I'm back from a firm that builds feeding and transfer units for a large car maker. They need AC servo motors with drives: three motors and two drives to a set, 20,000 sets a year. The small motor has its own drive. The middle and large motors never run together, and share the second. Their customer reopens the price every year, so this is a middle-priced product where each piece has to earn its cost.

The machines are already drawn, so these values stand (small / middle / large):
- square flange 60 / 80 / 130 mm
- pilot 50 x 3 / 70 x 3 / 110 x 6 mm, h7
- four holes of 5.5 / 7 / 9 mm on circles of 70 / 90 / 145 mm
- keyed shaft end 14 x 30 / 19 x 35 / 22 x 55 mm from the mounting face, h6
- rated torque 1.27 / 2.4 / 4.78 N m at 3000 / 3000 / 2000 rpm
- peak torque 3.81 / 7.2 / 14.3 N m
- top speed 5000 / 5000 / 2750 rpm
- belt pull at the middle of the shaft end 220 / 350 / 600 N, for 20,000 hours at rated speed
- room behind the mounting face 145 / 145 / 160 mm, cable bends apart

Coolant splashes the motors: IP65. The drives hang in a cabinet at up to 45 °C, IP20, on single-phase 220 V, to IEC 61800-5-1. They may be 47 and 55 mm wide, 180 mm high and 165 mm deep without plugs. The second drive stops heavy loads often. The whole set should stay under 14 kg.

The shaft's angle must be known at switch-on, without a homing run. The customer's cables have 44-way and 15-way D-sub plugs for the drives and YD28 round plugs for the large motor. The smaller motors come with leads.

We make small motors and their electronics. The toolroom can't take on a full set of tools for every size, so share pieces where you can. The line has no time for fitting by hand.

## Design

**What the torques ask of the rotors**

The large motor's 4.78 N m at 2000 rpm is 1 kW, and the small one's 1.27 N m at 3000 rpm is 400 W. Only one of the larger two runs at a time, so the set delivers at most 1.4 kW continuously.

A closed motor cooled only by its surface can hold a rotor shear of up to about 20 kPa. With T = 2 x shear x rotor volume, rotors of 30, 43 and 68 mm with stacks of 50, 48 and 38 mm need 18, 17 and 17 kPa at rated torque, and three times that at peak. The shafts drive directly. A gearbox would add length, play and pieces.

**Magnets and windings that fit 145 mm**

Ferrite magnets are cheaper, but have about a third of the remanence of NdFeB. The small stack would grow from 50 to some 150 mm, more than the whole room behind its flange. So each rotor carries ten NdFeB magnets, glued to a ten-sided core and banded with glass tape.

A four-pole distributed winding has end turns of about half a pole pitch, 22 mm on the middle motor against 6.5 mm here. That adds 31 mm to a motor that already reaches 131 mm. One coil round each of twelve teeth stays short.

Split stators would hold more copper, but mean twelve segments to join per motor. One-piece stators are needle wound instead. The needle costs a free lane of 1.6, 2 and 2.8 mm between coils.

I estimate 1.4, 2.6 and 5.4 N m at 2.8, 4.5 and 4.8 A with warm magnets, and 3.9, 7.4 and 15 N m at three times the current. The large motor is nearest the voltage limit: 5.4 / 4.8 x √(2/3) x 288 rad/s = 265 V of back-EMF, under the bus's 311 V.

**Housings: tube or casting**

Each housing is a tube between a front flange and a rear shield. The middle one is only 2.0 mm thick beside the mounting bolts (45 - 5.5 - 37.5). Casting draft of 1 degree over its 87.5 mm would take 1.5 mm of that, so the housings are sawn from 6063 extrusion and bored. In steel, their 0.44 litres would add 2.3 kg and bring the set to 14.9 kg.

The stators are shrunk in by 0.10, 0.12 and 0.18 mm. A shoulder stops each one and a pin clocks it, so nobody has to measure its place. Aluminium outgrows steel as it warms. At 110 °C the large fit keeps 0.18 - 120 x 11e-6 x 90 = 0.06 mm. Behind its thinnest wall of 3.7 mm that is about 2 MPa, or some 180 N m at a friction of 0.1, before the stator's own give. The peak torque is 14.3 N m.

**Belt pull on the bearings**

The front bearing has to pass over the shaft end, so its bore is the next size above 14, 19 and 22 mm: 6202, 6204 and 6205. The large motor is the worst case. Its pull acts 41 mm ahead of the front bearing, and the bearings are 75.5 mm apart. The front one carries 600 x (1 + 41 / 75.5) = 926 N. With a rating of 14 kN, that gives (14,000 / 926)³ = 3,460 million turns, or 28,800 hours at 2000 rpm.

The C45 shaft sees 600 N x 33 mm / 1,340 mm³ = 15 MPa at its circlip groove, or 45 MPa with a notch factor of 3. C45's fatigue limit in bending is over 200 MPa. The front bearing locates the shaft. The rear one floats against a wave washer, so heat can lengthen the shaft freely.

**Keeping coolant out**

A lip seal closes each shaft exit. O-rings of 1.5 mm cord sit in 1.2 mm grooves on both housing spigots, a squeeze of 20%. Under the encoder cover lies a 1 mm gasket, squeezed to 0.8 mm. On the two smaller motors it passes over the shield's screw heads, so these are sunk 1.0 and 0.5 mm below the rear face. Thread lock closes the tapped holes that go through a wall.

**Angle at switch-on**

An incremental encoder needs a homing run. A magnet on the shaft's tail and an angle sensor facing it give the absolute angle within a turn. Hub, magnet and board are the same on all three motors.

**Two boards on either side of one casting**

Side by side in one plane, the power board (131.5 mm deep) and the control board (79.5 mm) would need 211 mm of depth. They stand face to face instead, at the left and right walls. Between them a die-cast A380 frame is chassis, heat sink and back plate in one.

The bus capacitors pass through a window in this frame. The control board is cut back to keep 6.5 mm from their live cans. Both drives have a 30 A inverter module that trips at 28 A. The highest crest is 14.4 x √2 = 20.4 A.

**Heat and braking in the second drive**

Its two 560 µF capacitors take only 35 J between 311 and 400 V. Frequent stops need somewhere to burn the energy, so a 45 ohm, 60 W resistor lies on the fins. A 40 mm fan blows on the fins, and through a gap in the first two onto the capacitors. The fan sets the width: it ends at 47.8 mm, and the cover's inner wall is at 48. The first drive does without fan and resistor, and is 42 mm wide.

**Where tools are shared**

At 20,000 sets, casting, moulding and stamping pay. Cast pieces have 1.5 to 3 degrees of draft on most faces, and stock left where they are machined. The two drives differ only in heat sink, right cover, capacitors, fan and resistor. Front, left cover, display cover, insulating sheet and all three bare boards are common. The smaller motors share their lead hoods. Laminations and castings still need tools for each frame size, because the flanges are given.

**Assembly and service**

The wound and potted stator drops into its housing at 200 °C. The rear shield follows, then the rotor comes in from the front with its flange. The encoder goes on after that, and its zero is stored electronically.

In a drive, the insulating sheet is stuck to the casting first, and module and rectifier are screwed on. Then the power board goes over their pins and is soldered. Holes and a notch in the board keep the screws within reach. Covers and front snap or screw on.

**Check against the brief**

- Flanges, pilots, bolt circles and shaft ends: met as given.
- Rated and peak torque: not shown. My estimates have 8 to 13% in hand at rated torque, and only 2 to 5% at peak. Saturation and winding heat have to be worked out, and both torques tested.
- Top speed: not shown. Back-EMF takes 265 V of 311 V at the worst motor; colder magnets, the winding's own drop and low mains must be added to the sum. Then to be tested under load.
- Belt pull for 20,000 hours: met by calculation for the bearings' steel, 28,800 hours at the worst bearing. Grease life near 100 °C may be shorter; it has to be worked out, and tested.
- Room behind the flange: met, with 129, 131 and 143 mm of 145, 145 and 160, including cable boots.
- IP65 and IP20: to be tested. The motors' NBR O-rings, gaskets and grommets sit near 100 °C, about their limit; they must be FKM unless their life can be shown.
- Drive size: met, with 42 and 50 mm wide (47 and 55 allowed), 160 high (180) and 147 deep (165) over the D-sub shells.
- Mass: met by estimate, at 12.6 kg of 14.
- 220 V and the customer's plugs: met, with 400 V capacitors on the 311 V bus, and sockets of the named types. Which pin carries what is still to be asked of the buyer.
- IEC 61800-5-1: 6.5 mm between the control board and the capacitors' live cans is designed in; the standard's tests are still to be done.
- 45 °C cabinet: to be tested. Each capacitor in the wide drive carries 4 A of ripple. It is rated for 2.2 A at 105 °C, and bears about twice that in air of 65 °C or less. That leaves little in hand, so how warm this air gets has to be worked out.
- Frequent stops: to be tested with the real loads. Whether 60 W is enough depends on their inertia and stops per minute, which the buyer must give.
- Angle at switch-on: met within one turn; whole turns are not counted while the power is off. If an axis travels further, a question for the buyer, the encoder needs a backed-up turn counter.
- Shared tools: mostly met in the drives; missed in the motors, where each size needs its own castings, laminations and insulators. Outside toolmakers must make these tools, and what that adds to the price has to be worked out.
- No fitting by hand: met for the stators, which a shoulder and a pin place. Missed for the motors' leads, which must still be fed out and crimped or soldered one by one; the line's time is to be tested. Plugs must replace these joints, with machine-crimped contacts that go out singly, as a whole plug won't pass the lead holes, and the smaller motors' hoods must grow toward the shaft to hold them. Which plugs bear the heat under the hoods, and how long these then get, has to be worked out. Whether the grommets still seal once the contacts have gone through is to be tested.
- Cost: not costed; pieces, tools and line time must be priced before release.

The motor housings come near 100 °C at rated load, by estimate. A touch would burn, so each motor carries a hot-surface sign on its top, and the machine's builder must guard it wherever hands can reach. The smaller motors' cables also warm themselves. At 4.5 A the middle one's three phase cores give off 3 x 4.5² x 0.053 ohm = 3.2 W per metre, which I estimate to add 10 to 15 °C. At 110 to 115 °C a cable rated for 105 °C would be too hot, so these are cross-linked ones for 125 °C. That leaves 10 °C in hand, to be tested.

One trade-off remains. The inverter module is soldered to the power board, so the two are replaced together.

I have yet to put the lead plugs with their longer hoods into the model below, and they hold up its release. The outside tools stay open too, until they are priced and agreed to.

design.py (build123d, millimetres) builds the pieces and their assembly, and ends with product, the parts list, where each made piece names the folder of its shop programs. Its other words: bodies: what moves as one, the first standing still; joins: how the copies of a body hold; joints: a tree, each at 0 in the pose drawn; holds_by: the pair that keeps a setting, or hand, or load; stops: copies that meet at the end of a range; followers: pushed along until they touch; cables: drawn only; order: each copy with the way it comes from, and how far; show: about six seconds of the product at work; stands: false if it is held, hung or bolted down; mounted: what a wall, door or bench holds; limbs: a latch, tab or flap that bends as part of its piece; yearly: how many are made in a year; spec: the ratings, loads, sizes and flows of such a product; drives: what moves each axis. Part 1 of 3:

FILE: design.py
from dataclasses import dataclass
from functools import cache
from math import cos, hypot, radians, sin, sqrt, tan

from build123d import *


# ---------------------------------------------------------------- sizes of the motors
# A motor's axis is z: the mounting face at 0, the shaft toward -z, the sockets toward +y.


@dataclass(frozen=True)
class Frame:
    name: str
    side: float  # flange square
    length: float  # mounting face to rear cover
    plate: float  # flange thickness
    corner: float  # radius of the flange's corners, or their chamfer on the large frame
    pilot: float  # IEC 60072 pilot, h7
    pilot_h: float
    pcd: float
    bolt_hole: float
    relief: float  # room round the mounting bolts, along the body
    tie: tuple  # place of one of the four screws in each end of the housing
    tie_m: float
    tie_len: float
    shaft_d: float  # IEC 60072 shaft end, h6
    shaft_l: float
    end_m: float
    end_depth: float
    key: tuple  # DIN 6885: width, depth in the shaft, length
    key_angle: float
    seal: tuple  # DIN 3760: outside, width
    front: tuple  # bearing: number, bore, outside, width
    rear: tuple
    front_z: float
    rear_z: float
    clip: tuple  # DIN 471: groove, thickness, outside
    collar: float
    seat: float  # under the rotor core
    stator: float
    shrink: float  # interference of the stator in its housing
    rotor: float
    gap: float
    stack_z: float
    stack: float
    magnet: tuple  # thickness in the middle and at the edges, width
    tooth: float
    lane: float  # between two coils, for the winding needle
    shoe: float  # from the axis to the back of the tooth's shoe
    yoke: float  # from the axis to the slot's bottom
    guard: float  # height of an end insulator
    housing_end: float
    back: float  # rear face of the rear shield
    lead_z: float  # where the phase leads leave
    lead_hole: float
    exit_z: float  # where the encoder lead leaves
    cover_m: float
    cover_len: float
    cover_screws: tuple
    cap_r: float = 0  # circle of the bearing cap's screws
    cap_m: float = 0
    pockets: tuple = ()  # outlines that thin one corner of the flange from behind

    half = property(lambda m: m.side / 2)
    bolt = property(lambda m: m.pcd / 2 / sqrt(2))
    bore = property(lambda m: m.rotor / 2 + m.gap)
    stack_end = property(lambda m: m.stack_z + m.stack)
    sheets = property(lambda m: round(m.stack / SHEET))
    front_end = property(lambda m: m.front_z + m.front[3])
    rear_end = property(lambda m: m.rear_z + m.rear[3])
    core = property(lambda m: m.rotor / 2 - m.magnet[0])
    notch = property(lambda m: CAP_HEAD[m.tie_m] + (1.2 if m.cap_r else 3.5))
    notch_h = property(lambda m: m.tie_m + 0.5)
    cover_z = property(lambda m: m.back + GASKET * (1 - SQUEEZE))
    cover_seat = property(lambda m: m.back + m.cover_len - 2 * m.cover_m)
    board_z = property(lambda m: m.stack_end + m.guard)
    shrunk = property(lambda m: m.stator + m.shrink)  # the stator, before the hot housing goes over it
    mouth = property(lambda m: m.lane + 0.4)  # of a slot
    pin_z = property(lambda m: m.stack_end - 2)
    pin_len = property(lambda m: 4 if m.cap_r else 6)
    pin_tip = property(lambda m: m.half - m.pin_len)
    earth = property(lambda m: (m.stator / 2 - 6.5, 0))
    ring_bore = property(lambda m: m.stator - 2.5)
    seal_z = property(lambda m: -m.pilot_h + (0.5 if m.cap_r else 1.5))


SMALL = Frame(
    "Small", side=60, length=124.5, plate=7.5, corner=5, pilot=50, pilot_h=3, pcd=70, bolt_hole=5.5, relief=4.75,
    tie=(-17, 26.5), tie_m=3, tie_len=10, shaft_d=14, shaft_l=30, end_m=5, end_depth=12, key=(5, 3, 22), key_angle=25,
    seal=(28, 5), front=(6202, 15, 35, 11), rear=(6000, 10, 26, 8), front_z=5, rear_z=91, clip=(14.3, 1, 18.7), collar=20, seat=16,
    stator=55, shrink=0.1, rotor=30, gap=0.5, stack_z=26, stack=50, magnet=(2.5, 1.4, 7.8), tooth=4.2, lane=1.6, shoe=17, yoke=24, guard=5.5,
    housing_end=94.5, back=102.5, lead_z=86.5, lead_hole=6, exit_z=112,
    cover_m=3, cover_len=12, cover_screws=((18, 18), (-18, 18), (-18, -18), (18, -18)), cap_r=20.5, cap_m=2.5)
MIDDLE = Frame(
    "Middle", side=80, length=126.5, plate=9, corner=10, pilot=70, pilot_h=3, pcd=90, bolt_hole=7, relief=5.5,
    tie=(-21, 35.5), tie_m=4, tie_len=12, shaft_d=19, shaft_l=35, end_m=5, end_depth=12, key=(6, 3.5, 25), key_angle=45,
    seal=(32, 5), front=(6204, 20, 47, 14), rear=(6202, 15, 35, 11), front_z=5, rear_z=90, clip=(19, 1.2, 24.2), collar=26, seat=22,
    stator=75, shrink=0.12, rotor=43, gap=0.6, stack_z=29, stack=48, magnet=(3, 1.1, 10.8), tooth=6.4, lane=2, shoe=24, yoke=32.5, guard=6.5,
    housing_end=96.5, back=104.5, lead_z=88.5, lead_hole=6, exit_z=114,
    cover_m=3, cover_len=12, cover_screws=((24, 24), (-24, 24), (-24, -24), (24, -24)), cap_r=27, cap_m=3,
    pockets=(((11, 38.2, 1.1), (25.5, 38.2, 1.5), (25.5, 29, 1.3)),))
LARGE = Frame(
    "Large", side=130, length=143, plate=12, corner=14, pilot=110, pilot_h=6, pcd=145, bolt_hole=9, relief=11.25,
    tie=(33, 58.5), tie_m=5, tie_len=16, shaft_d=22, shaft_l=55, end_m=6, end_depth=22, key=(6, 3.5, 45), key_angle=-5,
    seal=(40, 7), front=(6205, 25, 52, 15), rear=(6204, 20, 47, 14), front_z=6, rear_z=82, clip=(23.9, 1.2, 29.9), collar=33, seat=30,
    stator=120, shrink=0.18, rotor=68, gap=0.8, stack_z=32, stack=38, magnet=(3.5, 1.2, 18), tooth=10.5, lane=2.8, shoe=37.5, yoke=51.5, guard=10,
    housing_end=92, back=100, lead_z=77, lead_hole=9, exit_z=120,
    cover_m=4, cover_len=16, cover_screws=((34, 20), (-34, 20), (-24, -24), (24, -24)),
    pockets=(((63, 10, 1.3), (63, 45, 2), (45, 45, 1.5)), ((10, 63, 1.3), (25.5, 63, 1.5), (25.5, 55, 1.5)), ((40, 63, 1.5), (45, 63, 1.5), (45, 45.5, 1.3), (40, 48, 1.5))))
FRAMES = (SMALL, MIDDLE, LARGE)


@dataclass(frozen=True)
class Hood:
    width: float
    length: float
    height: float
    notch: float  # for the boot
    screw: float  # from the middle, to each side
    flank: float  # angle at which its sides lean in above the foot
    heel: float  # the same for the end that faces the other hood

    @property
    def screws(self):
        return [(self.screw, 0), (-self.screw, 0)]


POWER_HOOD = Hood(width=36, length=28, height=15, notch=10, screw=13, flank=20, heel=20)
ENCODER_HOOD = Hood(width=28, length=24, height=11, notch=8, screw=9.5, flank=5, heel=25)

CAP_HEAD = {2.5: 4.5, 3: 5.5, 4: 7, 5: 8.5}  # ISO 4762
PAN_HEAD = {3: (5.6, 2.4), 4: (8, 3.1)}  # ISO 7045
CLEAR = {2.5: 2.9, 3: 3.4, 4: 4.5, 5: 5.5}
PITCH = {2.5: 0.45, 3: 0.5, 4: 0.7, 5: 0.8, 6: 1}
SINK = {2.5: 5, 3: 6, 4: 8}  # counterbores

STOCK = 0.5  # on cast faces that are machined
DRAFT_OUT, DRAFT_IN, DRAFT_PLASTIC = 1.5, 3, 0.6
LEAD_IN = 0.5
FIT = 0.03  # play of a spigot
CORE_GRIP, RING_GRIP = 0.02, 0.0025  # interference of a rotor core, and of a balance ring as a share of its bore
STATOR_PIN, STATOR_STOP = 3, 0.7  # the pin clocks the stator as it drops into the hot housing, and the shoulder stops it
INTERLOCK, RING_RELIEF = (1.5, 0.25), (3.5, 0.4)  # half-sheared pegs that lock each lamination into the next, and the room for the last ones: across, high
CORE_GROOVE, TAB_PLAY = (3, 1.2), 0.1  # in the shaft, for the tab of each rotor lamination: width, depth
KEY_GRIP = 0.02  # of a P9 keyway
SLOTS, POLES, SHEET = 12, 10, 0.5
SPIGOT, SPIGOT_WALL, WEB = 5, 3.5, 4.5
CORD, GROOVE_W, GROOVE_H, GROOVE_AT = 1.5, 2, 1.2, 1.5  # O-rings on the spigots
CAP_CORD, CAP_GROOVE = 1, (1.4, 0.8)  # O-ring on the bearing cap's pilot, and its groove's width and depth
HUB_WALL, SHOULDER = 3.5, 2
END_PLAY = 0.1  # of the front bearing's outer ring
CAP_RIM, CAP_T, CAP_SCREW_LEN = 1.5, 5, 8  # the pilot ring round the bearing cap
CAP_ANGLE = 90
HUB_D, RIM_W, POCKET_H, RIB_W, BLEND = 64, 4, 5, 4, 1.2  # the face of the large flange
POCKET_FLOOR, HUB_RELIEF = 3.5, (21.8, 25.1, -1.5)  # of the pockets behind a flange, and the ring cored under the large bearing
BORE_CLIP = (55, 2, 45.6)  # DIN 472 for a bore of 52: groove, thickness, inside
SIDE_GROOVES, TOP_GROOVES, CORNER_GROOVES = (22.5, 27, 31.5), (22.5, 27), (54.5, 59.5)  # on the large housing
FLUTE_W, FLUTE_H, CORNER_WEB = 2, 1.5, 10
RING_T, BAND_T = 3, 0.2  # balance rings and glass banding
PLATE_T, GUARD_T, PEG, LINER = 1.2, 1.6, (1.4, 2.5), 0.25  # end insulators and slot liner
PEG_SLOT = (1.6, 0.4)  # in the stator's yoke: width, and length between centres
POTTING = (1.3, 0.6, 2.5)  # resin over the connection board, round its rim and below it
PCB = 1.6
WAVE_T = 1  # wave washer as fitted
WAVE = {SMALL: (0.25, 2), MIDDLE: (0.35, 2.5), LARGE: (0.6, 2.5)}  # its strip and its free height
TAIL_D, TAIL_OUT, TAIL_M, TAIL_THREAD = 8, 4, 2.5, 5.5
SHORT_THREAD, EARTH_THREAD = 5.5, 6.5  # depths of M3 threads
SPOT_FACE, TOOTHED = (8, 0.3), (3.2, 6, 0.5)  # bare seat of an earth lug, and its DIN 6798 washer as fitted
HUB = (12, 10, 3, 1.5)  # magnet hub: outside, length, pilot depth, web
SENSOR_MAGNET, MAGNET_LEAD_IN = (6, 2.5), 0.6
ENCODER_D, ENCODER_PLUG, POST_R, POST_D, POST_H, POST_ANGLE = 38, 14.5, 15, 6.5, 13, 30
COVER_WALL, COVER_DRAFT = 3, 1
GASKET, THIN_GASKET, SQUEEZE = 1, 0.5, 0.2  # under the encoder cover, and under pedestal and sockets
HOOD_WALL, HOOD_FOOT, HOOD_M = 1.8, 4.5, 2.5
HOOD_CORNER, HOOD_EDGE, HOOD_DRAFT = 3.5, 1.5, 3
BOOT_NECK, BOOT_FLANGE = 2.4, 1.2  # lengths of a boot in its hood's wall, and behind it
NOSE = (15, 13.5, 3)  # of the power boot: across, high, proud of the hood
CORD_D, CORD_Z, CORD_BEND, CORD_ANGLE, CORD_TAIL = 7.5, 7, 14, 55, 6
BOOT_AXIS, ENCODER_LEAD = 4.5, 5
POWER_BUSH, ENCODER_BUSH, LARGE_BUSH = (6, 2.5), (6, 6), (9, 5.5)  # hole and length
CORD_CORE, SPLICE, SPLICE_Y = 1.9, (3, 6), -9.5  # a core of the power cord, and its butt splice under the hood
PHASE_LEAD, PHASE_SPREAD, SIGNAL_LEAD = 1.5, 1.1, 2.5  # inside the two smaller motors
GLAND_AT, GLAND_T = 1.75, 1.5  # a grommet's web, which grips each lead: how deep it lies, and its thickness
PEDESTAL = (40, 36, 25.2)  # foot, top, height
PEDESTAL_Z, SOCKET_SCREW = 66, 14.5
PEDESTAL_EARTH = (13.3, 0, 5)  # seat of the pedestal's own earth lug
SOCKET = (36, 4, 29, 18)  # YD28 round socket: flange, its thickness, barrel, its height
DUST_CAP = (35, 15)
LABEL = (34, 56, 0.25)
LABEL_Z = 52
SIGN, SIGN_Z = (30, 2, 0.25), 25  # hot-surface sign: side, radius of its corners, thickness

# ---------------------------------------------------------------- sizes of the drives
# A drive's origin is its lower left front corner: x across, y to the back, z up.

NARROW, WIDE = 42, 50
DRIVE_H, DRIVE_D, FRONT_D, WALL = 160, 141, 20, 2
BACK_T, MOUNT_D, MOUNT_EDGE = 4, 5, 5  # back plate and its two holes
COVER_END, SPLIT = 136.2, 12  # the covers meet at x = SPLIT
TOP_SLOPE, FOOT_SLOPE = (76, 149), (99, 12)  # where each begins, and its level at the back
BULGE = 22  # the wide cover swells at 45 degrees from here
NARROW_END, TONGUE = 100, 25
OUTLET = (21, 110)  # the wide cover's top is cut back over the fins from this corner
INNER_BLEND = 0.9  # where walls meet inside the covers
FLUTE_PITCH, COVER_FLUTE, FLUTE_SPAN = 7.8, (3.5, 0.6), (5, 155.5)
VENTS, VENT_W, VENT_PITCH, VENT_FIRST, VENT_SPAN = 6, 2.4, 5, 40, (20, 35)
FRAME_X, FRAME_T, FRAME_GAP = 16, 4, 2.3  # the chassis' mid plane, thickness, and distance from top and foot
FRAME_FRONT, WINDOW = 23, (31, 84, 13, 147)
BOSS_D, PAD_X = 7, 13
BARBS, BARB_W, BARB_H = (30, 90), 8, 0.9
FINS, FIN_T, FIN_SPAN = 6, 3, (16, 150)
GUARD_FIN = (4, 156)  # the foremost fin keeps fingers from the boards
AIR_GAP = (27, 41)  # in the wide drive's first two fins: the fan blows through it onto the capacitors
FIN_TOP = {NARROW: 39.5, WIDE: 34.5}
LUG, EARTH_SCREWS = (3.4, 20.6, 6, 15), ((7.4, 9), (16.6, 9))  # earth lug: from x, to x, thickness, top
POWER_X, CONTROL_X, DISPLAY_Y = 5, 34.7, 10.3  # left faces of the two boards, front face of the third
POWER_SCREWS = ((27, 24), (27, 96), (27, 140), (128, 26), (128, 140))
CONTROL_SCREWS = ((27, 9), (27, 84), (27, 128), (76, 151), (76, 93))
COVER_SCREWS, COVER_SEAT, COVER_BOSS = ((38, 8.5), (92, 8.5), (38, 151.5), (66, 151.5)), 2.6, 4.6
DISPLAY_SCREWS = ((8.5, 128.5), (22, 128.5))
MODULE, MODULE_AT, MODULE_SCREW = (44.4, 22, 5.4), (110, 92), 20.75  # SDIP-25L
MODULE_ROWS = 25.23
FIN_PITCH = 2 * MODULE_SCREW / (FINS - 1)
FIN_Y = [MODULE_AT[0] - MODULE_SCREW + FIN_PITCH * k for k in range(FINS)]
BRIDGE, BRIDGE_AT, BRIDGE_LEADS = (22, 18.5, 3.5), (FIN_Y[2], 30), 17  # GBU; its screw hole, and how far above it the leads bend
CAPACITORS, CAPACITOR = ((66, 34), (66, 67)), {NARROW: (25, 30), WIDE: (30, 35)}
SEPARATION = 6.5  # between live parts and the circuits that a user touches, IEC 61800-5-1
SENSOR_AT, SENSOR_X = (84, 93), 23.5  # the heat sink's thermistor, at the module's end
STACKER_AT, STACKER_WAYS, SOCKET_H = (37, 114), 13, 8.5
FAN, FAN_AT, FAN_HOLES, FAN_X = (40, 10), (115, 34), 16, 37.8
RESISTOR, RESISTOR_AT, RESISTOR_SCREW, RESISTOR_X = (40, 74, 8), (FIN_Y[3], 104), 41.5, FIN_TOP[WIDE] - STOCK
TERMINAL_PITCH, TERMINAL_H, TERMINAL_D = 5.08, 8.6, 12
MAINS_Z, MOTOR_Z = 69.3, 34
DSUB_X, SIGNAL_Z, ENCODER_Z = 28.4, 61, 17.9
DSUB = {44: (53, 47.04, 38.4), 15: (30.8, 25, 16.3)}  # IEC 60807 shells B and E: flange, posts, shell
RJ45, RJ45_Z, RJ45_PITCH = (14, 16, 31.4), 104.9, 14.4  # high over the board, deep, long
USB_Z, USB_RECESS = 127.2, (27, 39.8, 121.8, 133.3)
LAMP_AT = (7, 118.7)
FLAP_Z, FLAP_T, PANEL_Y, HINGE, PIN_D, FLAP_OPEN = 135.5, 1.4, 2.2, (5, 155), 2.6, 92
EAR_T, EAR_REACH, EAR_RECESS, EAR_BEND, PIN_L, FLAP_GAP = 1.15, 5.9, 1.45, 8, 0.8, 0.2
BUBBLE, BUBBLE_AT = (12, 9.3, 1.8), (21, 136.4)  # the finger grip: across, up, proud
GRIP_TONGUE = (14, 7.2, 2)  # under the grip: its width at the cover's edge, the radius of its tip, and that of its blends
NUB, NUB_R = (1.7, 0.5, 40), 2.7  # detent under each ear: across, height and slope, and its distance from the hinge
DIGITS, DIGITS_AT = (31, 9, 5), (21, 150)
KEYS, KEY_H = [(21 + 8 * (k - 1.5), 140.3) for k in range(4)], 8.5
HOOKS_Z, HOOK_W, HOOK_T, CATCH_Y, CATCH, SNAP_PLAY = (48, 112), 8, 1.4, 21.5, 0.9, 0.18  # the lower left hook passes between the pins of the two terminals
HOOK_RAMP, POCKET_RAMP = (0.8, 3), (0.9, 2.5)  # where each begins and ends, behind the catch
DISPLAY_PLUG, PANEL_PLUG, BRAKE_PLUG, FAN_PLUG, SENSOR_PLUG = (21, 140.3), (42, 146), (39, 54), (78.5, 139.5), (72, 139)
FILM_T = 0.5

# ---------------------------------------------------------------- sketches that many pieces use

BOTTOM = (Align.CENTER, Align.CENTER, Align.MIN)


def slope(angle, height):
    return tan(radians(angle)) * height


def polar(r, angle):
    return r * cos(radians(angle)), r * sin(radians(angle))


def fourfold(x, y):
    return [(x, y), (-y, x), (-x, -y), (y, -x)]


def three(r, angle):
    return [polar(r, angle + 120 * k) for k in range(3)]


def corners(points):
    """Each corner (u, v) as itself, and each (u, v, radius) as the start, middle and end of its arc."""
    for before, point, after in zip([points[-1], *points], points, [*points[1:], points[0]]):
        at = Vector(*point[:2])
        if len(point) == 2:
            yield (at,)
            continue
        back, ahead = ((Vector(*p[:2]) - at).normalized() for p in (before, after))
        half = radians(back.get_angle(ahead)) / 2
        leg = point[2] / tan(half)
        yield at + back * leg, at + (back + ahead).normalized() * point[2] * (1 / sin(half) - 1), at + ahead * leg


def outline(points, plane=Plane.XY):
    """A sketch from corners (u, v) or (u, v, radius), its normal along the plane's."""
    twice_area = sum(a[0] * b[1] - a[1] * b[0] for a, b in zip(points, [*points[1:], points[0]]))
    turns, edges = list(corners(list(points) if twice_area > 0 else list(points)[::-1])), []
    for here, there in zip(turns, [*turns[1:], turns[0]]):
        if len(here) == 3:
            edges.append(Edge.make_three_point_arc(*here))
        if (here[-1] - there[0]).length > 1e-6:
            edges.append(Edge.make_line(here[-1], there[0]))
    return Sketch([plane * Face(Wire(edges))])


def section(points):
    """Half a section (r, z), to be revolved about z."""
    return outline(points, Plane.XZ)


def band(r0, r1, z0, z1):
    return section([(r0, z0), (r1, z0), (r1, z1), (r0, z1)])


def block(u0, u1, v0, v1, plane=Plane.XY, radius=0):
    return outline([(u, v, radius) if radius else (u, v) for u, v in ((u0, v0), (u1, v0), (u1, v1), (u0, v1))], plane)


def discs(places, d, plane=Plane.XY):
    with BuildSketch(plane) as sketch:
        with Locations(*places):
            Circle(d / 2)
    return sketch.sketch


def level(z):
    return Plane.XY.offset(z)


def tapped(at, way, m, depth):
    """A blind tapped hole: the thread at its major diameter, then the tap drill and its point."""
    drill, full = (m - PITCH[m]) / 2, depth + 2 * PITCH[m]
    with BuildPart() as hole:
        revolve(section([(0, 0), (m / 2, 0), (m / 2, depth), (drill, depth), (drill, full), (0, full + drill / tan(radians(70)))]), Axis.Z)
    return Plane(at, z_dir=way).location * hole.part


UP, DOWN = (0, 0, 1), (0, 0, -1)

# ---------------------------------------------------------------- motors: flange and bearing cap


def notches(m, z):
    """Seats of the four screw heads, open to the side."""
    x, y = m.tie
    with BuildSketch(level(z)) as sketch:
        with PolarLocations(0, 4):
            with Locations((x, y + m.notch / 2)):
                SlotCenterToCenter(m.notch, m.notch, rotation=90)
    return sketch.sketch


def cap_d(m):
    return m.pilot - 2 * CAP_RIM


def cap_screws(m):
    return three(m.cap_r, CAP_ANGLE)


def cap_thread(m):
    """Depth of the threads for the bearing cap's screws."""
    return CAP_SCREW_LEN - CAP_T + m.cap_m + 1


def hub_end(m):
    return m.front_end + (SHOULDER if m.cap_r else BORE_CLIP[1] + 3)


def flange_floor(m):
    """Inner face of the flange's web."""
    return (CAP_T if m.cap_r else POCKET_H) - m.pilot_h + WEB


def flange_pockets(m):
    return [outline(turn(pocket, 90 * k), level(m.plate + STOCK)) for pocket in m.pockets for k in range(4)]


@cache
def flange_casting(m):
    h, c, face, top, parting, end = m.half, m.corner, -STOCK, -m.pilot_h - STOCK, m.plate + STOCK, m.plate + SPIGOT + STOCK
    pilot, spigot, seat, ring = m.pilot / 2 + 0.3, m.stator / 2 + 0.3, m.front[2] / 2, m.stator / 2 - SPIGOT_WALL
    floor, hub, last = flange_floor(m), seat + HUB_WALL, hub_end(m)
    if m.cap_r:
        plan = [(x, y, c) for x, y in fourfold(h, h)]
        recess, step, mouth = cap_d(m) / 2 - 0.3, CAP_T - m.pilot_h - STOCK, seat - 3
        inside = [(mouth, last), (mouth + 0.15, m.front_end - STOCK), (seat - 0.75, m.front_end - STOCK), (seat - 0.25, step), (recess - 0.25, step), (recess, top)]
    else:
        plan = [(x, y, 4) for pair in zip(fourfold(h, h - c), fourfold(h - c, h)) for x, y in pair]
        lip, ledge, top = m.seal[0] / 2, m.seal_z + m.seal[1] - STOCK, -m.pilot_h
        r0, r1, deep = HUB_RELIEF
        inside = [(seat - 0.2, last), (r1 + 0.1, m.front_z + STOCK), (r1 - 0.4, deep, 0.8), (r0 + 0.5, deep, 0.8), (r0, m.front_z + STOCK), (lip - 2, m.front_z + STOCK), (lip - 1.8, ledge), (lip - 0.6, ledge), (lip - 0.25, top + 1),
                  (HUB_D / 2 - 0.25, top + 1, 0.4), (HUB_D / 2, top + POCKET_H, 1.5), (m.pilot / 2 - RIM_W - 0.3, top + POCKET_H, 1.5), (m.pilot / 2 - RIM_W, top, BLEND)]
    with BuildPart() as casting:
        extrude(outline(plan, level(parting)), face - parting, taper=DRAFT_OUT)
        extrude(notches(m, m.notch_h), face - m.notch_h, taper=-DRAFT_IN, mode=Mode.SUBTRACT)
        extrude(discs([(0, 0)], m.pilot - 1, level(face)), parting - face, mode=Mode.SUBTRACT)
        revolve(section([(pilot, top), (pilot + 0.2, face), (pilot + 0.2, parting), (spigot + 0.2, parting), (spigot, end), (ring + slope(DRAFT_IN, end - floor), end),
                         (ring, floor, 0.8), (hub + slope(DRAFT_IN, last - floor), floor, 0.8), (hub, last), *inside]), Axis.Z)
        extrude(discs(fourfold(m.bolt, m.bolt), m.bolt_hole - 0.5, level(face)), parting - face, taper=2, mode=Mode.SUBTRACT)
        for pocket in flange_pockets(m):
            extrude(pocket, POCKET_FLOOR - parting, taper=DRAFT_IN, mode=Mode.SUBTRACT)
        if m.cap_r:
            # bosses of the cap's screws
            for x, y in cap_screws(m):
                extrude(bridge(hub - 1, min(ring + 1, m.cap_r + 4), 2.4 * m.cap_m, x, y, floor - 1), m.plate + SPIGOT - floor, taper=DRAFT_IN)
        else:
            for x, y in fourfold(1, 1):
                extrude(face_rib(x, y, top + POCKET_H), (m.pilot - HUB_D) / 2 - RIM_W + 2)
            # ribs inside
            for k in range(8):
                extrude(bridge(hub - 1, ring + 1.5, RIB_W, *polar(1, 45 * k), floor - 1), m.plate + 2 - floor, taper=DRAFT_IN)
                extrude(bridge(r0 - 1, r1 + 1, RIB_W, *polar(1, 45 * k + 22.5), deep - 0.5), m.front_z + STOCK + 0.5 - deep, taper=DRAFT_IN)
    return casting.part


def bridge(r0, r1, width, x, y, z):
    """A radial rib's foot, toward (x, y)."""
    return block(r0, r1, -width / 2, width / 2, Plane((0, 0, z), x_dir=(x, y, 0), z_dir=UP))


def face_rib(x, y, floor):
    """Section of a rib in the large flange's face, toward (x, y): its crown rounded, its roots blended."""
    high = POCKET_H - 1.5
    half = [(RIB_W, 0.5), (RIB_W, 0.05), (RIB_W / 2, 0.05, BLEND), (RIB_W / 2 - slope(DRAFT_IN, high), -high, BLEND)]
    return outline(half + [(-u, *rest) for u, *rest in half[::-1]], Plane((0, 0, floor), x_dir=(-y, x, 0), z_dir=(x, y, 0)).offset(HUB_D / 2 - 1))


def spigot_line(m, face, way):
    """A shield's seating face and spigot (r, z), from the spigot's end outward."""
    r, end = (m.stator - FIT) / 2, face + way * SPIGOT
    return [(m.stator / 2 - SPIGOT_WALL - 1, end), (r - LEAD_IN, end), (r, end - way * LEAD_IN), (r, face), (m.pcd / 2 + m.bolt_hole + 6, face)]


def ring_groove(m, face, way):
    """Root radius and flanks of the O-ring's groove."""
    return m.stator / 2 - GROOVE_H, *sorted((face + way * GROOVE_AT, face + way * (GROOVE_AT + GROOVE_W)))


def pilot_line(m):
    r = m.pilot / 2
    return [(r - RIM_W, -m.pilot_h), (r - 0.3, -m.pilot_h), (r, 0.3 - m.pilot_h), (r, 0), (m.pcd / 2 + m.bolt_hole + 6, 0)]


def front_bore_line(m):
    """The flange's bores that are cut from the shaft's side."""
    seat, lip = m.front[2] / 2, m.seal[0] / 2
    if m.cap_r:
        r, step = (cap_d(m) + 0.2) / 2, CAP_T - m.pilot_h
        return [(r, -m.pilot_h), (r, step), (seat + LEAD_IN, step), (seat, step + LEAD_IN), (seat, m.front_end + END_PLAY), (seat - 3.5, m.front_end + END_PLAY)]
    return [(lip + LEAD_IN, 1 - m.pilot_h), (lip, 1 - m.pilot_h + LEAD_IN), (lip, m.seal_z + m.seal[1]), (lip - 2.5, m.seal_z + m.seal[1])]


def inner_bore_line(m):
    """The large flange's bearing seat, cut from inside."""
    seat = m.front[2] / 2
    return [(seat + LEAD_IN, hub_end(m)), (seat, hub_end(m) - LEAD_IN), (seat, m.front_z), (m.seal[0] / 2 - 2.5, m.front_z)]


def bore_groove(m):
    """Root radius and flanks of the groove for its circlip."""
    return BORE_CLIP[0] / 2, m.front_end, m.front_end + BORE_CLIP[1] + 0.15


def beyond(line, z):
    """All that lies between a turned line and the level z."""
    return section([*line, (line[-1][0], z), (line[0][0], z)])


def within(line):
    """All that lies between a bored line and the axis."""
    return section([*line, (0, line[-1][1]), (0, line[0][1])])


@cache
def flange(m):
    root, z0, z1 = ring_groove(m, m.plate, 1)
    with BuildPart() as part:
        add(flange_casting(m))
        revolve(beyond(spigot_line(m, m.plate, 1), m.plate + SPIGOT + 2), Axis.Z, mode=Mode.SUBTRACT)
        revolve(band(root, m.stator / 2, z0, z1), Axis.Z, mode=Mode.SUBTRACT)
        revolve(beyond(pilot_line(m), -m.pilot_h - 2), Axis.Z, mode=Mode.SUBTRACT)
        revolve(within(front_bore_line(m)), Axis.Z, mode=Mode.SUBTRACT)
        if m.cap_r:
            add([tapped((x, y, CAP_T - m.pilot_h), UP, m.cap_m, cap_thread(m)) for x, y in cap_screws(m)], mode=Mode.SUBTRACT)
        else:
            revolve(within(inner_bore_line(m)), Axis.Z, mode=Mode.SUBTRACT)
            revolve(band(0, *bore_groove(m)), Axis.Z, mode=Mode.SUBTRACT)
        extrude(discs(fourfold(m.bolt, m.bolt), m.bolt_hole), m.plate, mode=Mode.SUBTRACT)
        extrude(discs(fourfold(*m.tie), CLEAR[m.tie_m]), m.plate, mode=Mode.SUBTRACT)
    return part.part


def cap_lines(m):
    """Outside of the bearing cap from its inner end, and its bores from the front."""
    top, step, r, pilot, lip = -m.pilot_h, CAP_T - m.pilot_h, cap_d(m) / 2, (m.front[2] - FIT) / 2, m.seal[0] / 2
    outside = [(pilot - LEAD_IN, m.front_z), (pilot, m.front_z - LEAD_IN), (pilot, step), (r - 0.3, step), (r, step - 0.3), (r, top)]
    bores = [(lip + LEAD_IN, top), (lip, top + LEAD_IN), (lip, m.seal_z + m.seal[1]), (lip - 1, m.seal_z + m.seal[1]), (lip - 1, m.front_z)]
    return outside, bores


def cap_groove(m):
    """Root radius and flanks of the O-ring's groove in the cap's pilot."""
    (width, depth), middle = CAP_GROOVE, (CAP_T - m.pilot_h + m.front_z) / 2
    return m.front[2] / 2 - depth, middle - width / 2, middle + width / 2


@cache
def bearing_cap(m):
    (outside, bores), (root, z0, z1) = cap_lines(m), cap_groove(m)
    with BuildPart() as part:
        revolve(section(outside + bores), Axis.Z)
        revolve(band(root, m.front[2] / 2, z0, z1), Axis.Z, mode=Mode.SUBTRACT)
        with Locations(Plane((0, 0, -m.pilot_h), x_dir=(1, 0, 0), z_dir=DOWN)):
            with Locations(*[(x, -y) for x, y in cap_screws(m)]):
                CounterBoreHole(CLEAR[m.cap_m] / 2, SINK[m.cap_m] / 2, m.cap_m, CAP_T)
    return part.part


# ---------------------------------------------------------------- motors: housing, rear shield, encoder cover


def body_plan(m, fluted=False):
    """The body's section: a square whose corners leave room for the mounting bolts."""
    h, near = m.half, m.bolt - m.relief

    def flutes(places):
        return [p for u in places for p in ((u - FLUTE_W / 2, 0, 0.4), (u - FLUTE_W / 2, FLUTE_H, 0.4), (u + FLUTE_W / 2, FLUTE_H, 0.4), (u + FLUTE_W / 2, 0, 0.4))] if fluted else []

    if m.cap_r:
        quarter = [(near, h, 1), (near, near, m.relief), (h, near, 1)]
    else:
        quarter = [*[(u, h - d, r) for u, d, r in flutes(TOP_GROOVES)], (near, h, 2.5),
                   *[(near - d, u, r) for u, d, r in flutes(CORNER_GROOVES)][::-1], (near, near + CORNER_WEB, 2), (near + CORNER_WEB, near, 2),
                   *[(u, near - d, r) for u, d, r in flutes(CORNER_GROOVES)], (h, near, 2.5), *[(h - d, u, r) for u, d, r in flutes(SIDE_GROOVES)][::-1]]
    half = quarter + [(x, -y, r) for x, y, r in quarter[::-1]]
    return half + [(-x, y, r) for x, y, r in half[::-1]]


def top_plane(y):
    """Level with the top of a motor: u across, v toward the shaft."""
    return Plane((0, y, 0), x_dir=(1, 0, 0), z_dir=(0, 1, 0))


def exit_screws(m, z, hood):
    """(x, z) of the screws of a hood, or of the large frame's round socket, whose middle is at z."""
    return [(x, z + w) for x, w in (hood.screws if m.cap_r else fourfold(SOCKET_SCREW, SOCKET_SCREW))]


def exit_m(m):
    return HOOD_M if m.cap_r else 3


def power_z(m):
    return m.lead_z - 2 if m.cap_r else PEDESTAL_Z


def tie_thread(m, face):
    """Depth of the threads in the housing's front or rear face."""
    clamped = face - m.notch_h if face == m.plate else shield_notch(m) - face
    return m.tie_len - clamped + 1.5


def housing_bore_line(m):
    """The front spigot's seat, the shoulder under the stator, and the seat of stator and rear spigot."""
    r, stop, z0, z1 = m.stator / 2, m.stator / 2 - STATOR_STOP, m.plate, m.housing_end
    return [(r + LEAD_IN, z0), (r, z0 + 2 * LEAD_IN), (r, z0 + SPIGOT + 1), (stop, z0 + SPIGOT + 2), (stop, m.stack_z), (r, m.stack_z), (r, z1 - 2 * LEAD_IN), (r + LEAD_IN, z1)]


@cache
def housing(m):
    z0, z1 = m.plate, m.housing_end
    with BuildPart() as part:
        extrude(outline(body_plan(m, fluted=True), level(z0)), z1 - z0)
        revolve(within(housing_bore_line(m)), Axis.Z, mode=Mode.SUBTRACT)
        add([tapped((x, y, z), way, m.tie_m, tie_thread(m, z)) for x, y in fourfold(*m.tie) for z, way in ((z0, UP), (z1, DOWN))], mode=Mode.SUBTRACT)
        extrude(discs([(0, -m.lead_z)], m.lead_hole, top_plane(m.half)), -10, mode=Mode.SUBTRACT)
        extrude(discs([(0, -m.pin_z)], STATOR_PIN, top_plane(m.half)), -10, mode=Mode.SUBTRACT)
        extrude(discs([(x, -z) for x, z in exit_screws(m, power_z(m), POWER_HOOD)], exit_m(m), top_plane(m.half)), -10, mode=Mode.SUBTRACT)
    return part.part


def shield_notch(m):
    """Level of the screw seats in the rear shield."""
    seat = m.housing_end + m.plate - m.notch_h
    # on the two smaller frames the cover's gasket lies over the heads, so they are sunk below the rear face
    return min(seat, m.back - m.notch_h) if m.cap_r else seat


def shield_notches(m):
    """The large shield is stepped down at all eight corners."""
    if m.cap_r:
        return notches(m, shield_notch(m))
    x, y = (v - m.notch / 2 for v in m.tie)
    return Sketch([block(*sorted((a * x, a * m.half)), y, m.side, Plane((0, 0, shield_notch(m)), x_dir=(*polar(1, 90 * k), 0), z_dir=UP), m.notch / 2).face() for k in range(4) for a in (1, -1)])


def cover_thread(m):
    return 2 * m.cover_m + 1.2


def rear_bore_line(m):
    r, mouth, floor = m.rear[2] / 2, m.rear_z - 1, m.rear_end + WAVE_T
    return [(r + LEAD_IN, mouth), (r, mouth + LEAD_IN), (r, floor), (HUB[0] / 2 + 1, floor)]


@cache
def shield_casting(m):
    parting, end, floor, mouth = m.housing_end - STOCK, m.housing_end - SPIGOT - STOCK, m.back - WEB + 1, m.rear_z - 1
    spigot, ring, seat, hole = m.stator / 2 + 0.3, m.stator / 2 - SPIGOT_WALL, m.rear[2] / 2, HUB[0] / 2 + 1.5
    hub, boss = seat + HUB_WALL - 0.5, m.housing_end - SPIGOT + 0.5
    with BuildPart() as casting:
        extrude(outline(body_plan(m), level(parting)), m.back - parting, taper=DRAFT_OUT)
        extrude(shield_notches(m), m.back - shield_notch(m), taper=-DRAFT_IN, mode=Mode.SUBTRACT)
        extrude(discs([(0, 0)], m.stator - 1, level(parting)), m.back - parting, mode=Mode.SUBTRACT)
        revolve(section([(hole, m.back), (spigot - 0.5, m.back), (spigot - 0.5, parting), (spigot + 0.2, parting), (spigot, end), (ring + slope(DRAFT_IN, floor - end), end),
                         (ring, floor, 0.8), (hub + slope(DRAFT_IN, floor - mouth), floor, 0.8), (hub, mouth), (seat - 0.2, mouth),
                         (seat - 0.75, m.rear_end + WAVE_T - STOCK), (hole + 0.2, m.rear_end + WAVE_T - STOCK)]), Axis.Z)
        # ribs that carry the threads of the cover's screws and the earth screw
        for x, y in (*m.cover_screws, m.earth):
            extrude(bridge(hub - 1, ring + 1.5, RIB_W + 3.5, x, y, floor + 1), boss - floor - 1, taper=DRAFT_IN)
        extrude(discs(three(POST_R, POST_ANGLE), POST_D + 0.5, level(m.back)), POST_H, taper=DRAFT_OUT)
    return casting.part


def earth_z(m):
    """The spot face of the earth lug."""
    return m.housing_end - SPIGOT + 0.5 + SPOT_FACE[1]


@cache
def rear_shield(m):
    root, z0, z1 = ring_groove(m, m.housing_end, -1)
    with BuildPart() as part:
        add(shield_casting(m))
        revolve(beyond(spigot_line(m, m.housing_end, -1), m.housing_end - SPIGOT - 2), Axis.Z, mode=Mode.SUBTRACT)
        revolve(band(root, m.stator / 2, z0, z1), Axis.Z, mode=Mode.SUBTRACT)
        revolve(within(rear_bore_line(m)), Axis.Z, mode=Mode.SUBTRACT)
        extrude(discs(fourfold(*m.tie), CLEAR[m.tie_m], level(m.housing_end)), m.back - m.housing_end, mode=Mode.SUBTRACT)
        add([tapped((x, y, m.back), DOWN, m.cover_m, cover_thread(m)) for x, y in m.cover_screws], mode=Mode.SUBTRACT)
        add([tapped((x, y, m.back + POST_H), DOWN, 3, SHORT_THREAD) for x, y in three(POST_R, POST_ANGLE)], mode=Mode.SUBTRACT)
        extrude(discs([m.earth], SPOT_FACE[0], level(earth_z(m))), -1, mode=Mode.SUBTRACT)
        add(tapped((*m.earth, earth_z(m)), UP, 3, EARTH_THREAD), mode=Mode.SUBTRACT)
    return part.part


def cover_top(m):
    """The milled flat under the encoder's hood or socket."""
    return m.half if m.cap_r else m.half - 2


def cover_plan(m, inset=0, top_inset=0):
    """The encoder cover's outline at its rim, or the room inside it."""
    top = cover_top(m) + slope(COVER_DRAFT, m.length - m.cover_z) + 0.2
    if m.cap_r:
        side, slant = m.half - 0.3 - inset, (m.pcd / 2 - m.relief + 1 - inset) * sqrt(2)
        top = top - top_inset
        right = [(slant - top, top), (side, slant - side), (side, side - slant), (slant - side, -side)]
    else:
        side, flat, top = 42 - inset, SOCKET[0] / 2 + 2 - inset / 3, top - top_inset
        right = [(flat, top), (side, 28 - inset / 4), (side, -18 + 0.4 * inset), (18 - 0.4 * inset, -side)]
    return [(x, y, 3) for x, y in right] + [(-x, y, 3) for x, y in right[::-1]]


def cover_room(m, z):
    """The room in the encoder cover, less the columns of its screws and the lands that seal round the shield's notches."""
    with BuildSketch(level(z)) as sketch:
        add(outline(cover_plan(m, COVER_WALL, COVER_WALL + 3)))
        for x, y in m.cover_screws:
            add(column(m, x, y, 0), mode=Mode.SUBTRACT)
        if m.cap_r:
            add(discs(fourfold(*m.tie), m.notch + 2 * COVER_WALL), mode=Mode.SUBTRACT)
            add(discs(fourfold(*((a + b) / 2 for a, b in zip(m.tie, m.cover_screws[1]))), SINK[m.cover_m] + 3.2), mode=Mode.SUBTRACT)
    return sketch.sketch


def column(m, x, y, z):
    d = SINK[m.cover_m] + 3.2
    with BuildSketch(Plane((x, y, z), x_dir=(x, y, 0), z_dir=UP)) as sketch:
        with Locations((d / 2, 0)):
            SlotCenterToCenter(d, d)
    return sketch.sketch


@cache
def cover_casting(m):
    depth = m.length - m.cover_z
    with BuildPart() as casting:
        extrude(outline(cover_plan(m), level(m.cover_z)), depth, taper=COVER_DRAFT)
        extrude(cover_room(m, m.cover_z), depth - COVER_WALL + 0.5, taper=COVER_DRAFT + 0.5, mode=Mode.SUBTRACT)
        chamfer(casting.faces().sort_by(Axis.Z)[-1].edges(), 0.8)
        extrude(discs(m.cover_screws, SINK[m.cover_m], level(m.cover_seat)), m.length - m.cover_seat, taper=-DRAFT_OUT, mode=Mode.SUBTRACT)
    return casting.part


def exit_hole(m):
    return 6 if m.cap_r else 22


@cache
def encoder_cover(m):
    top = top_plane(cover_top(m))
    with BuildPart() as part:
        add(cover_casting(m))
        extrude(block(-m.half, m.half, -m.length, -m.cover_z, top), 3, mode=Mode.SUBTRACT)
        extrude(discs(m.cover_screws, CLEAR[m.cover_m], level(m.cover_z)), m.cover_seat - m.cover_z, mode=Mode.SUBTRACT)
        extrude(discs([(0, -m.exit_z)], exit_hole(m), top), -8, mode=Mode.SUBTRACT)
        extrude(discs([(x, -z) for x, z in exit_screws(m, m.exit_z, ENCODER_HOOD)], exit_m(m), top), -8, mode=Mode.SUBTRACT)
    return part.part


def gasket_plan(m):
    return cover_plan(m, 0, slope(COVER_DRAFT, m.length - m.cover_z) + 0.5)


def gasket_hole(m):
    return 2 * POST_R + POST_D + 2 if m.cap_r else 54


@cache
def cover_gasket(m):
    with BuildPart() as part:
        with BuildSketch():
            add(outline(gasket_plan(m)))
            Circle(gasket_hole(m) / 2, mode=Mode.SUBTRACT)
            with Locations(*m.cover_screws):
                Circle(CLEAR[m.cover_m] / 2, mode=Mode.SUBTRACT)
        extrude(amount=GASKET)
    return part.part


# ---------------------------------------------------------------- motors: stator

TOOTH_ANGLE = 360 / SLOTS


def turn(points, angle):
    c, s = polar(1, angle)
    return [(p[0] * c - p[1] * s, p[0] * s + p[1] * c, *p[2:]) for p in points]


def slot_points(m, grow=0):
    """The slot beside the tooth that stands along +y, from its mouth round to its mouth."""
    w, half = m.tooth / 2 + grow, TOOTH_ANGLE / 2
    mouth = lambda r: turn([(m.mouth / 2, r)], half)[0]
    flank = [mouth(m.bore - 1), mouth(m.shoe - 0.5), (-w, m.shoe + 0.2), (-w, m.yoke)]
    across = turn([(-x, y) for x, y in flank], TOOTH_ANGLE)
    return flank + [(-slope(half, m.yoke), m.yoke)] + across[::-1]


def notched_disc(r, width, floor):
    with BuildSketch() as sketch:
        Circle(r)
        add(block(-width / 2, width / 2, floor, r + 1, radius=SHEET / 2), mode=Mode.SUBTRACT)
    return sketch.sketch


def stator_rim(m):
    """Radius, and width and floor of the notch for the pin."""
    return m.shrunk / 2, STATOR_PIN + TAB_PLAY, m.pin_tip - 2 * TAB_PLAY


def on_yoke(m, numbers, out=0):
    """Places behind these teeth."""
    return [polar(m.yoke + 1.7 + out, 90 + TOOTH_ANGLE * k) for k in numbers]


def stator_locks(m):
    return on_yoke(m, range(1, SLOTS, 2))


def insulator_pegs(m, out=0):
    return on_yoke(m, range(2, SLOTS, 4), out)


def peg_slots(m):
    """They lie along the radius, and centre the insulator however it has shrunk."""
    return list(zip(insulator_pegs(m, -PEG_SLOT[1] / 2), insulator_pegs(m, PEG_SLOT[1] / 2)))


def lamination(blank, locks):
    """A sheet with a peg above and a pit below at each lock."""
    d, h = INTERLOCK
    with BuildPart() as part:
        extrude(blank, SHEET)
        extrude(discs(locks, d, level(SHEET)), h)
        extrude(discs(locks, d), h, mode=Mode.SUBTRACT)
    return part.part


@cache
def stator_lamination(m):
    with BuildSketch() as blank:
        add(notched_disc(*stator_rim(m)))
        Circle(m.bore, mode=Mode.SUBTRACT)
        with PolarLocations(0, SLOTS):
            add(outline(slot_points(m)), mode=Mode.SUBTRACT)
        for inner, outer in peg_slots(m):
            SlotCenterPoint([(a + b) / 2 for a, b in zip(inner, outer)], outer, PEG_SLOT[0], mode=Mode.SUBTRACT)
    return lamination(blank.sketch, stator_locks(m))


def dodecagon(apothem, z):
    with BuildSketch(level(z)) as sketch:
        RegularPolygon(apothem, SLOTS, major_radius=False, rotation=TOOTH_ANGLE / 2)
    return sketch.sketch


def coil_span(m):
    """From where to where, along its tooth, a coil lies."""
    return m.shoe + 0.4, m.yoke - LINER


@cache
def end_insulator(m):
    """It lies on the stack's end at z = 0; its pegs reach down into the yoke, and its wall stands clear of the slots."""
    w, inner = m.tooth / 2 + LINER, coil_span(m)[1] + 0.1
    tip, mouth = m.shoe + 0.3, slope(TOOTH_ANGLE / 2, m.shoe) - m.mouth / 2 - 0.3
    with BuildPart() as part:
        extrude(dodecagon(inner + GUARD_T, 0), m.guard, taper=DRAFT_PLASTIC)
        extrude(dodecagon(inner, 0), PLATE_T, mode=Mode.SUBTRACT)
        extrude(dodecagon(inner, PLATE_T), m.guard - PLATE_T, taper=-DRAFT_PLASTIC, mode=Mode.SUBTRACT)
        extrude(discs(insulator_pegs(m), PEG[0] + 0.4), PLATE_T)
        extrude(discs(insulator_pegs(m), PEG[0]), -PEG[1])
        extrude(discs(stator_locks(m), INTERLOCK[0] + 0.4), RING_RELIEF[1], mode=Mode.SUBTRACT)
        tooth = extrude(block(-w, w, tip - 0.1, inner + 0.1), PLATE_T, mode=Mode.PRIVATE)
        guard = extrude(block(-mouth, mouth, tip - 1.3, tip), m.guard - 0.5, taper=DRAFT_PLASTIC, mode=Mode.PRIVATE)
        with PolarLocations(0, SLOTS):
            add([tooth, guard])
    return part.part


def coil_leads(m):
    """Where a coil's two ends rise to the connection board."""
    y = (m.shoe + m.yoke) / 2 + 0.2
    return [(way * slope(TOOTH_ANGLE / 4, y), y) for way in (1, -1)]


@cache
def coil(m):
    """Wound round the tooth that stands along +y; the stack runs from z = 0."""
    inner, outer = coil_span(m)
    core, window = m.tooth / 2 + LINER, m.stack + 2 * PLATE_T
    with BuildPart() as part:
        for y in (inner, outer):
            half = slope(TOOTH_ANGLE / 2, y) - m.lane / 2 / cos(radians(TOOTH_ANGLE / 2))
            with BuildSketch(Plane((0, y, m.stack / 2), x_dir=(1, 0, 0), z_dir=(0, 1, 0))):
                RectangleRounded(2 * half, window + 2 * min(half - core, m.guard - PLATE_T - 0.8), half - core)
        loft(ruled=True)
        extrude(block(-core, core, PLATE_T, PLATE_T - window, top_plane(inner)), outer - inner, mode=Mode.SUBTRACT)
        extrude(discs(coil_leads(m), 0.8, level(m.stack + PLATE_T)), m.guard - PLATE_T + PCB + 0.5)
    return part.part

def ring_board_radii(m):
    return max(m.bore + 1, m.rear[2] / 2 + HUB_WALL + 1), min(m.stator / 2 - 0.8, m.yoke + 3.5)


def lead_holes(m):
    return [p for k in range(SLOTS) for p in turn(coil_leads(m), k * TOOTH_ANGLE)]


def phase_pads(m):
    """Where the three phase leads are soldered on."""
    return [polar(ring_board_radii(m)[1] - 1.5, 90 + 30 * k) for k in (-1, 0, 1)]


def phase_hole(m):
    return round(0.8 * phase_lead(m), 1)


@cache
def connection_board(m):
    inner, outer = ring_board_radii(m)
    with BuildPart() as part:
        with BuildSketch():
            Circle(outer)
            Circle(inner, mode=Mode.SUBTRACT)
            with Locations(*lead_holes(m)):
                Circle(0.5, mode=Mode.SUBTRACT)
            with Locations(*phase_pads(m)):
                Circle(phase_hole(m) / 2, mode=Mode.SUBTRACT)
        extrude(amount=PCB)
    return part.part


@cache
def potting(m):
    """It buries the connection board, whose underside is at z = 0; the resin that runs between the coil ends is left out"""
    (inner, outer), (over, rim, below) = ring_board_radii(m), POTTING
    with BuildPart() as part:
        extrude(discs([(0, 0)], 2 * (outer + rim), level(-below)), below + PCB + over)
        extrude(dodecagon(coil_span(m)[1] + 0.1 + GUARD_T, 0), -below, mode=Mode.SUBTRACT)
        extrude(discs([(0, 0)], 2 * outer), PCB, mode=Mode.SUBTRACT)
        extrude(discs([(0, 0)], 2 * inner), PCB + over, mode=Mode.SUBTRACT)
        extrude(discs(lead_holes(m), 1), PCB + 0.5, mode=Mode.SUBTRACT)
        extrude(discs(phase_pads(m), phase_lead(m)), PCB + over, mode=Mode.SUBTRACT)
    return part.part


def phase_lead(m):
    """FEP wire of 0.5 mm2, or of 1 mm2 in the large motor."""
    return PHASE_LEAD if m.cap_r else 2


# ---------------------------------------------------------------- motors: shaft and rotor


def shaft_line(m):
    """(r, z) from the output end to the tail."""
    out, land, collar, seat, rear, tail = (d / 2 for d in (m.shaft_d, m.front[1], m.collar, m.seat, m.rear[1], TAIL_D))
    tip, root, ring, step, end = -m.shaft_l, -m.pilot_h - 1.5, m.stack_z - RING_T, m.stack_end + RING_T + 1, m.back + TAIL_OUT
    waist = rear + (1.5 if m.rear[1] < 15 else 2.5)
    return [(out - LEAD_IN, tip), (out, tip + LEAD_IN), (out, root), *([] if m.cap_r else [(land - 0.5, root)]), (land, root + 1.5), (land, m.front_end),
            (collar, m.front_end), (collar, ring), (seat, ring), (seat, step), (seat - 0.1, step + 1), (seat - 0.1, m.rear_z - LEAD_IN), (waist, m.rear_z - LEAD_IN), (waist, m.rear_z),
            (rear, m.rear_z), (rear, m.rear_end - LEAD_IN), (rear - LEAD_IN, m.rear_end), (tail, m.rear_end), (tail, end - LEAD_IN), (tail - LEAD_IN, end)]


def clip_groove(m):
    return m.clip[0] / 2, m.front_z - m.clip[1] - 0.1, m.front_z


def key_plan(m, y, grip=0):
    """Round at the inner end, square at the shaft's end."""
    w, _, length = m.key
    with BuildSketch(top_plane(y)) as sketch:
        with Locations((0, m.shaft_l - (length - w / 2) / 2)):
            Rectangle(w - grip, length - w / 2)
        with Locations((0, m.shaft_l - length + w / 2)):
            Circle((w - grip) / 2)
    return sketch.sketch


def core_groove(m):
    """Floor, and the places of both end arcs along the shaft; it runs out at the rear shoulder."""
    return m.seat / 2 - CORE_GROOVE[1], m.stack_z, m.rear_z + CORE_GROOVE[0]


def centre_depth(thread):
    """To the apex of the 60 degree centre at a thread's mouth, DIN 332."""
    return round(0.65 * thread / slope(30, 1), 1)


@cache
def shaft(m):
    (root, z0, z1), (floor, first, last) = clip_groove(m), core_groove(m)
    with BuildPart() as part:
        revolve(within(shaft_line(m)), Axis.Z)
        with BuildSketch(top_plane(floor)):
            with Locations((0, -(first + last) / 2)):
                SlotCenterToCenter(last - first, CORE_GROOVE[0], rotation=90)
        extrude(amount=CORE_GROOVE[1], mode=Mode.SUBTRACT)
        revolve(band(root, m.collar, z0, z1), Axis.Z, mode=Mode.SUBTRACT)
        extrude(key_plan(m, m.shaft_d / 2 - m.key[1], KEY_GRIP), m.key[1], mode=Mode.SUBTRACT)
        for z, way, thread, depth in ((-m.shaft_l, 1, m.end_m, m.end_depth), (m.back + TAIL_OUT, -1, TAIL_M, TAIL_THREAD)):
            add(tapped((0, 0, z), (0, 0, way), thread, depth), mode=Mode.SUBTRACT)
            revolve(section([(0, z), (slope(30, centre_depth(thread)), z), (0, z + way * centre_depth(thread))]), Axis.Z, mode=Mode.SUBTRACT)
    return part.part


@cache
def key(m):
    w, depth, length = m.key
    with BuildPart() as part:
        extrude(key_plan(m, m.shaft_d / 2 - depth), w)
        chamfer(part.faces().sort_by(Axis.Y)[-1].edges(), 0.3)
        if m.cap_r:
            extrude(discs([(0, m.shaft_l - length / 3)], 2.5, top_plane(m.shaft_d / 2 - depth)), w, mode=Mode.SUBTRACT)
    return part.part


def core_holes(m):
    """Places and size of the rotor's lightening holes."""
    web = m.core - m.seat / 2
    return ([polar(m.seat / 2 + web / 2, 90 + 72 * k) for k in range(5)], round(web * 0.45)) if web > 6 else ([], 0)


def core_bore(m):
    """Radius, and width and tip of the tab."""
    width, depth = CORE_GROOVE
    return (m.seat - CORE_GRIP) / 2, width - TAB_PLAY, m.seat / 2 - depth + 2 * TAB_PLAY


def rotor_locks(m):
    return [polar(m.seat / 2 + 2.2, 126 + 72 * k) for k in range(5)]


@cache
def rotor_lamination(m):
    places, d = core_holes(m)
    with BuildSketch() as blank:
        RegularPolygon(m.core, POLES, major_radius=False)
        add(notched_disc(*core_bore(m)), mode=Mode.SUBTRACT)
        if places:
            add(discs(places, d), mode=Mode.SUBTRACT)
    return lamination(blank.sketch, rotor_locks(m))


@cache
def magnet(m):
    middle, edge, width = m.magnet
    with BuildPart() as part:
        with BuildSketch():
            with BuildLine():
                sides = Polyline((-width / 2, m.core + edge), (-width / 2, m.core), (width / 2, m.core), (width / 2, m.core + edge))
                ThreePointArc(sides @ 1, (0, m.core + middle), sides @ 0)
            make_face()
        extrude(amount=m.stack)
    return part.part


@cache
def banding(m):
    """Glass tape whose resin fills the valleys between the magnets."""
    with BuildPart() as part:
        add(tube(2 * hypot(m.core + m.magnet[1], m.magnet[2] / 2) + 0.2, m.rotor + 2 * BAND_T, m.stack))
        with PolarLocations(0, POLES):
            add(magnet(m), mode=Mode.SUBTRACT)
    return part.part


@cache
def tube(inside, outside, length, edge=0):
    with BuildPart() as part:
        Cylinder(outside / 2, length, align=BOTTOM)
        Cylinder(inside / 2, length, align=BOTTOM, mode=Mode.SUBTRACT)
        if edge:
            chamfer(part.edges().filter_by(GeomType.CIRCLE), edge)
    return part.part


def balance_ring_sizes(m):
    return round(m.seat * (1 - RING_GRIP), 2), m.rotor, RING_T, 0.3


@cache
def balance_ring(m):
    """Its relieved face lies on the core."""
    with BuildPart() as part:
        add(tube(*balance_ring_sizes(m)))
        extrude(discs([(0, 0)], m.seat + 2 * RING_RELIEF[0], level(RING_T)), -RING_RELIEF[1], mode=Mode.SUBTRACT)
        chamfer(part.edges().filter_by(GeomType.CIRCLE).group_by(SortBy.RADIUS)[0].sort_by(Axis.Z)[-1], balance_ring_sizes(m)[3])
    return part.part


def hub_lines():
    """The magnet hub's bores (r, z): from the shaft's side, and from the magnet's."""
    _, length, pilot, web = HUB
    r, seat, floor = (TAIL_D + FIT) / 2, (SENSOR_MAGNET[0] + 0.05) / 2, length - SENSOR_MAGNET[1]
    return ([(r + 0.3, 0), (r, 0.3), (r, pilot), (CLEAR[TAIL_M] / 2, pilot)],
            [(seat + MAGNET_LEAD_IN, length), (seat, length - MAGNET_LEAD_IN), (seat, floor), (SINK[TAIL_M] / 2, floor), (SINK[TAIL_M] / 2, pilot + web), (CLEAR[TAIL_M] / 2, pilot + web)])


@cache
def make_magnet_hub():
    (d, length, _, _), (near, far) = HUB, hub_lines()
    with BuildPart() as part:
        revolve(section([*near, *far[::-1], (d / 2 - 0.3, length), (d / 2, length - 0.3), (d / 2, 0)]), Axis.Z)
    return part.part


@cache
def make_encoder_board():
    """Its parts face the magnet."""
    with BuildPart() as part:
        with BuildSketch():
            Circle(ENCODER_D / 2)
            add(discs([(-x, y) for x, y in three(POST_R, POST_ANGLE)], 3.2), mode=Mode.SUBTRACT)
        extrude(amount=PCB)
    return part.part


# ---------------------------------------------------------------- motors: lead exits and label


def arch(width, height, y, flare=0):
    """A round-topped opening in a wall that faces -y."""
    with BuildSketch(Plane.XZ.offset(-y)) as sketch:
        with BuildLine():
            sides = Polyline((-width / 2, height - width / 2), (-width / 2 - flare, 0), (width / 2 + flare, 0), (width / 2, height - width / 2))
            ThreePointArc(sides @ 1, (0, height), sides @ 0)
        make_face()
    return sketch.sketch


def hood_plan(size, z, inset=0):
    """A hood's outline at a height; with an inset, that of the room in it, which goes round the screws' notches."""
    upright = slope(HOOD_DRAFT, z) + inset
    flank, heel = (upright + slope(angle - HOOD_DRAFT, max(0, z - HOOD_FOOT)) for angle in (size.flank, size.heel))
    side, corner, column = size.width / 2 - flank, HOOD_CORNER - inset, SINK[HOOD_M] / 2 + 1.4 + slope(1, z)
    waist = [(side, -column, 1.1), (size.screw - column, -column, 2.5), (size.screw - column, column, 2.5), (side, column, 1.1)] if inset else []
    right = [(side, upright - size.length / 2, corner), *waist, (side, size.length / 2 - heel, corner)]
    return outline(right + [(-x, y, r) for x, y, r in right[::-1]], level(z)).face()


def hood_form(size, inset, edge):
    with BuildPart() as part:
        loft([hood_plan(size, z, inset) for z in (0, HOOD_FOOT, size.height - inset)], ruled=True)
        fillet(part.faces().sort_by(Axis.Z)[-1].edges(), edge)
    return part.part


@cache
def hood_body(size):
    with BuildPart() as part:
        add(hood_form(size, 0, HOOD_EDGE))
        with BuildSketch(level(HOOD_FOOT)):
            with Locations((size.width / 2, 0), (-size.width / 2, 0)):
                SlotCenterToCenter(size.width - 2 * size.screw, SINK[HOOD_M])
        extrude(amount=size.height, taper=-DRAFT_PLASTIC, mode=Mode.SUBTRACT)
    return part.part


@cache
def hood(size):
    with BuildPart() as part:
        add(hood_body(size))
        add(hood_form(size, HOOD_WALL, HOOD_WALL / 2), mode=Mode.SUBTRACT)
        extrude(discs(size.screws, CLEAR[HOOD_M]), HOOD_FOOT, taper=DRAFT_PLASTIC, mode=Mode.SUBTRACT)
        extrude(arch(size.notch, size.notch, -size.length / 2, flare=0.2), -BOOT_NECK - 0.2, mode=Mode.SUBTRACT)
    return part.part


def make_power_hood():
    return hood(POWER_HOOD)


def make_encoder_hood():
    return hood(ENCODER_HOOD)


def boot_neck(size):
    """What a boot has in its hood's notch and behind it."""
    wall = -size.length / 2
    with BuildPart() as part:
        extrude(arch(size.notch, size.notch, wall, flare=0.2), -BOOT_NECK)
        extrude(arch(size.notch + 2.5, size.notch + 0.6, wall + BOOT_NECK), -BOOT_FLANGE)
    return part.part


def cord_cores():
    """(x, z) where the cord's four cores leave the boot that is moulded on it."""
    return [(x, BOOT_AXIS + z) for x, z in fourfold(SPLICE[0] / 2 + 0.1, SPLICE[0] / 2 + 0.1)]


@cache
def make_power_boot():
    wall, (width, height, proud) = -POWER_HOOD.length / 2, NOSE
    bend, cord = Axis((0, wall, CORD_Z + CORD_BEND), (-1, 0, 0)), discs([(0, CORD_Z)], CORD_D, facing(wall))
    with BuildPart() as part:
        loft([arch(width, height, wall).face(), arch(width - 1.5, height - 0.5, wall - proud).face()], ruled=True)
        add(boot_neck(POWER_HOOD))
        revolve(cord, bend, CORD_ANGLE)
        extrude(cord.rotate(bend, CORD_ANGLE), CORD_TAIL)
        extrude(discs(cord_cores(), CORD_CORE, facing(wall)), wall - SPLICE_Y - SPLICE[1] / 2)
    return part.part


@cache
def make_encoder_boot():
    """Moulded on the cable's sheath; its flange behind the hood's wall takes the pull."""
    wall = -ENCODER_HOOD.length / 2
    with BuildPart() as part:
        loft([arch(13, 9.5, wall).face(), arch(9, 8.5, wall - 5).face()], ruled=True)
        add(boot_neck(ENCODER_HOOD))
        extrude(discs([(0, BOOT_AXIS)], ENCODER_LEAD, Plane.XZ.offset(-wall - 4)), 10, mode=Mode.SUBTRACT)
    return part.part
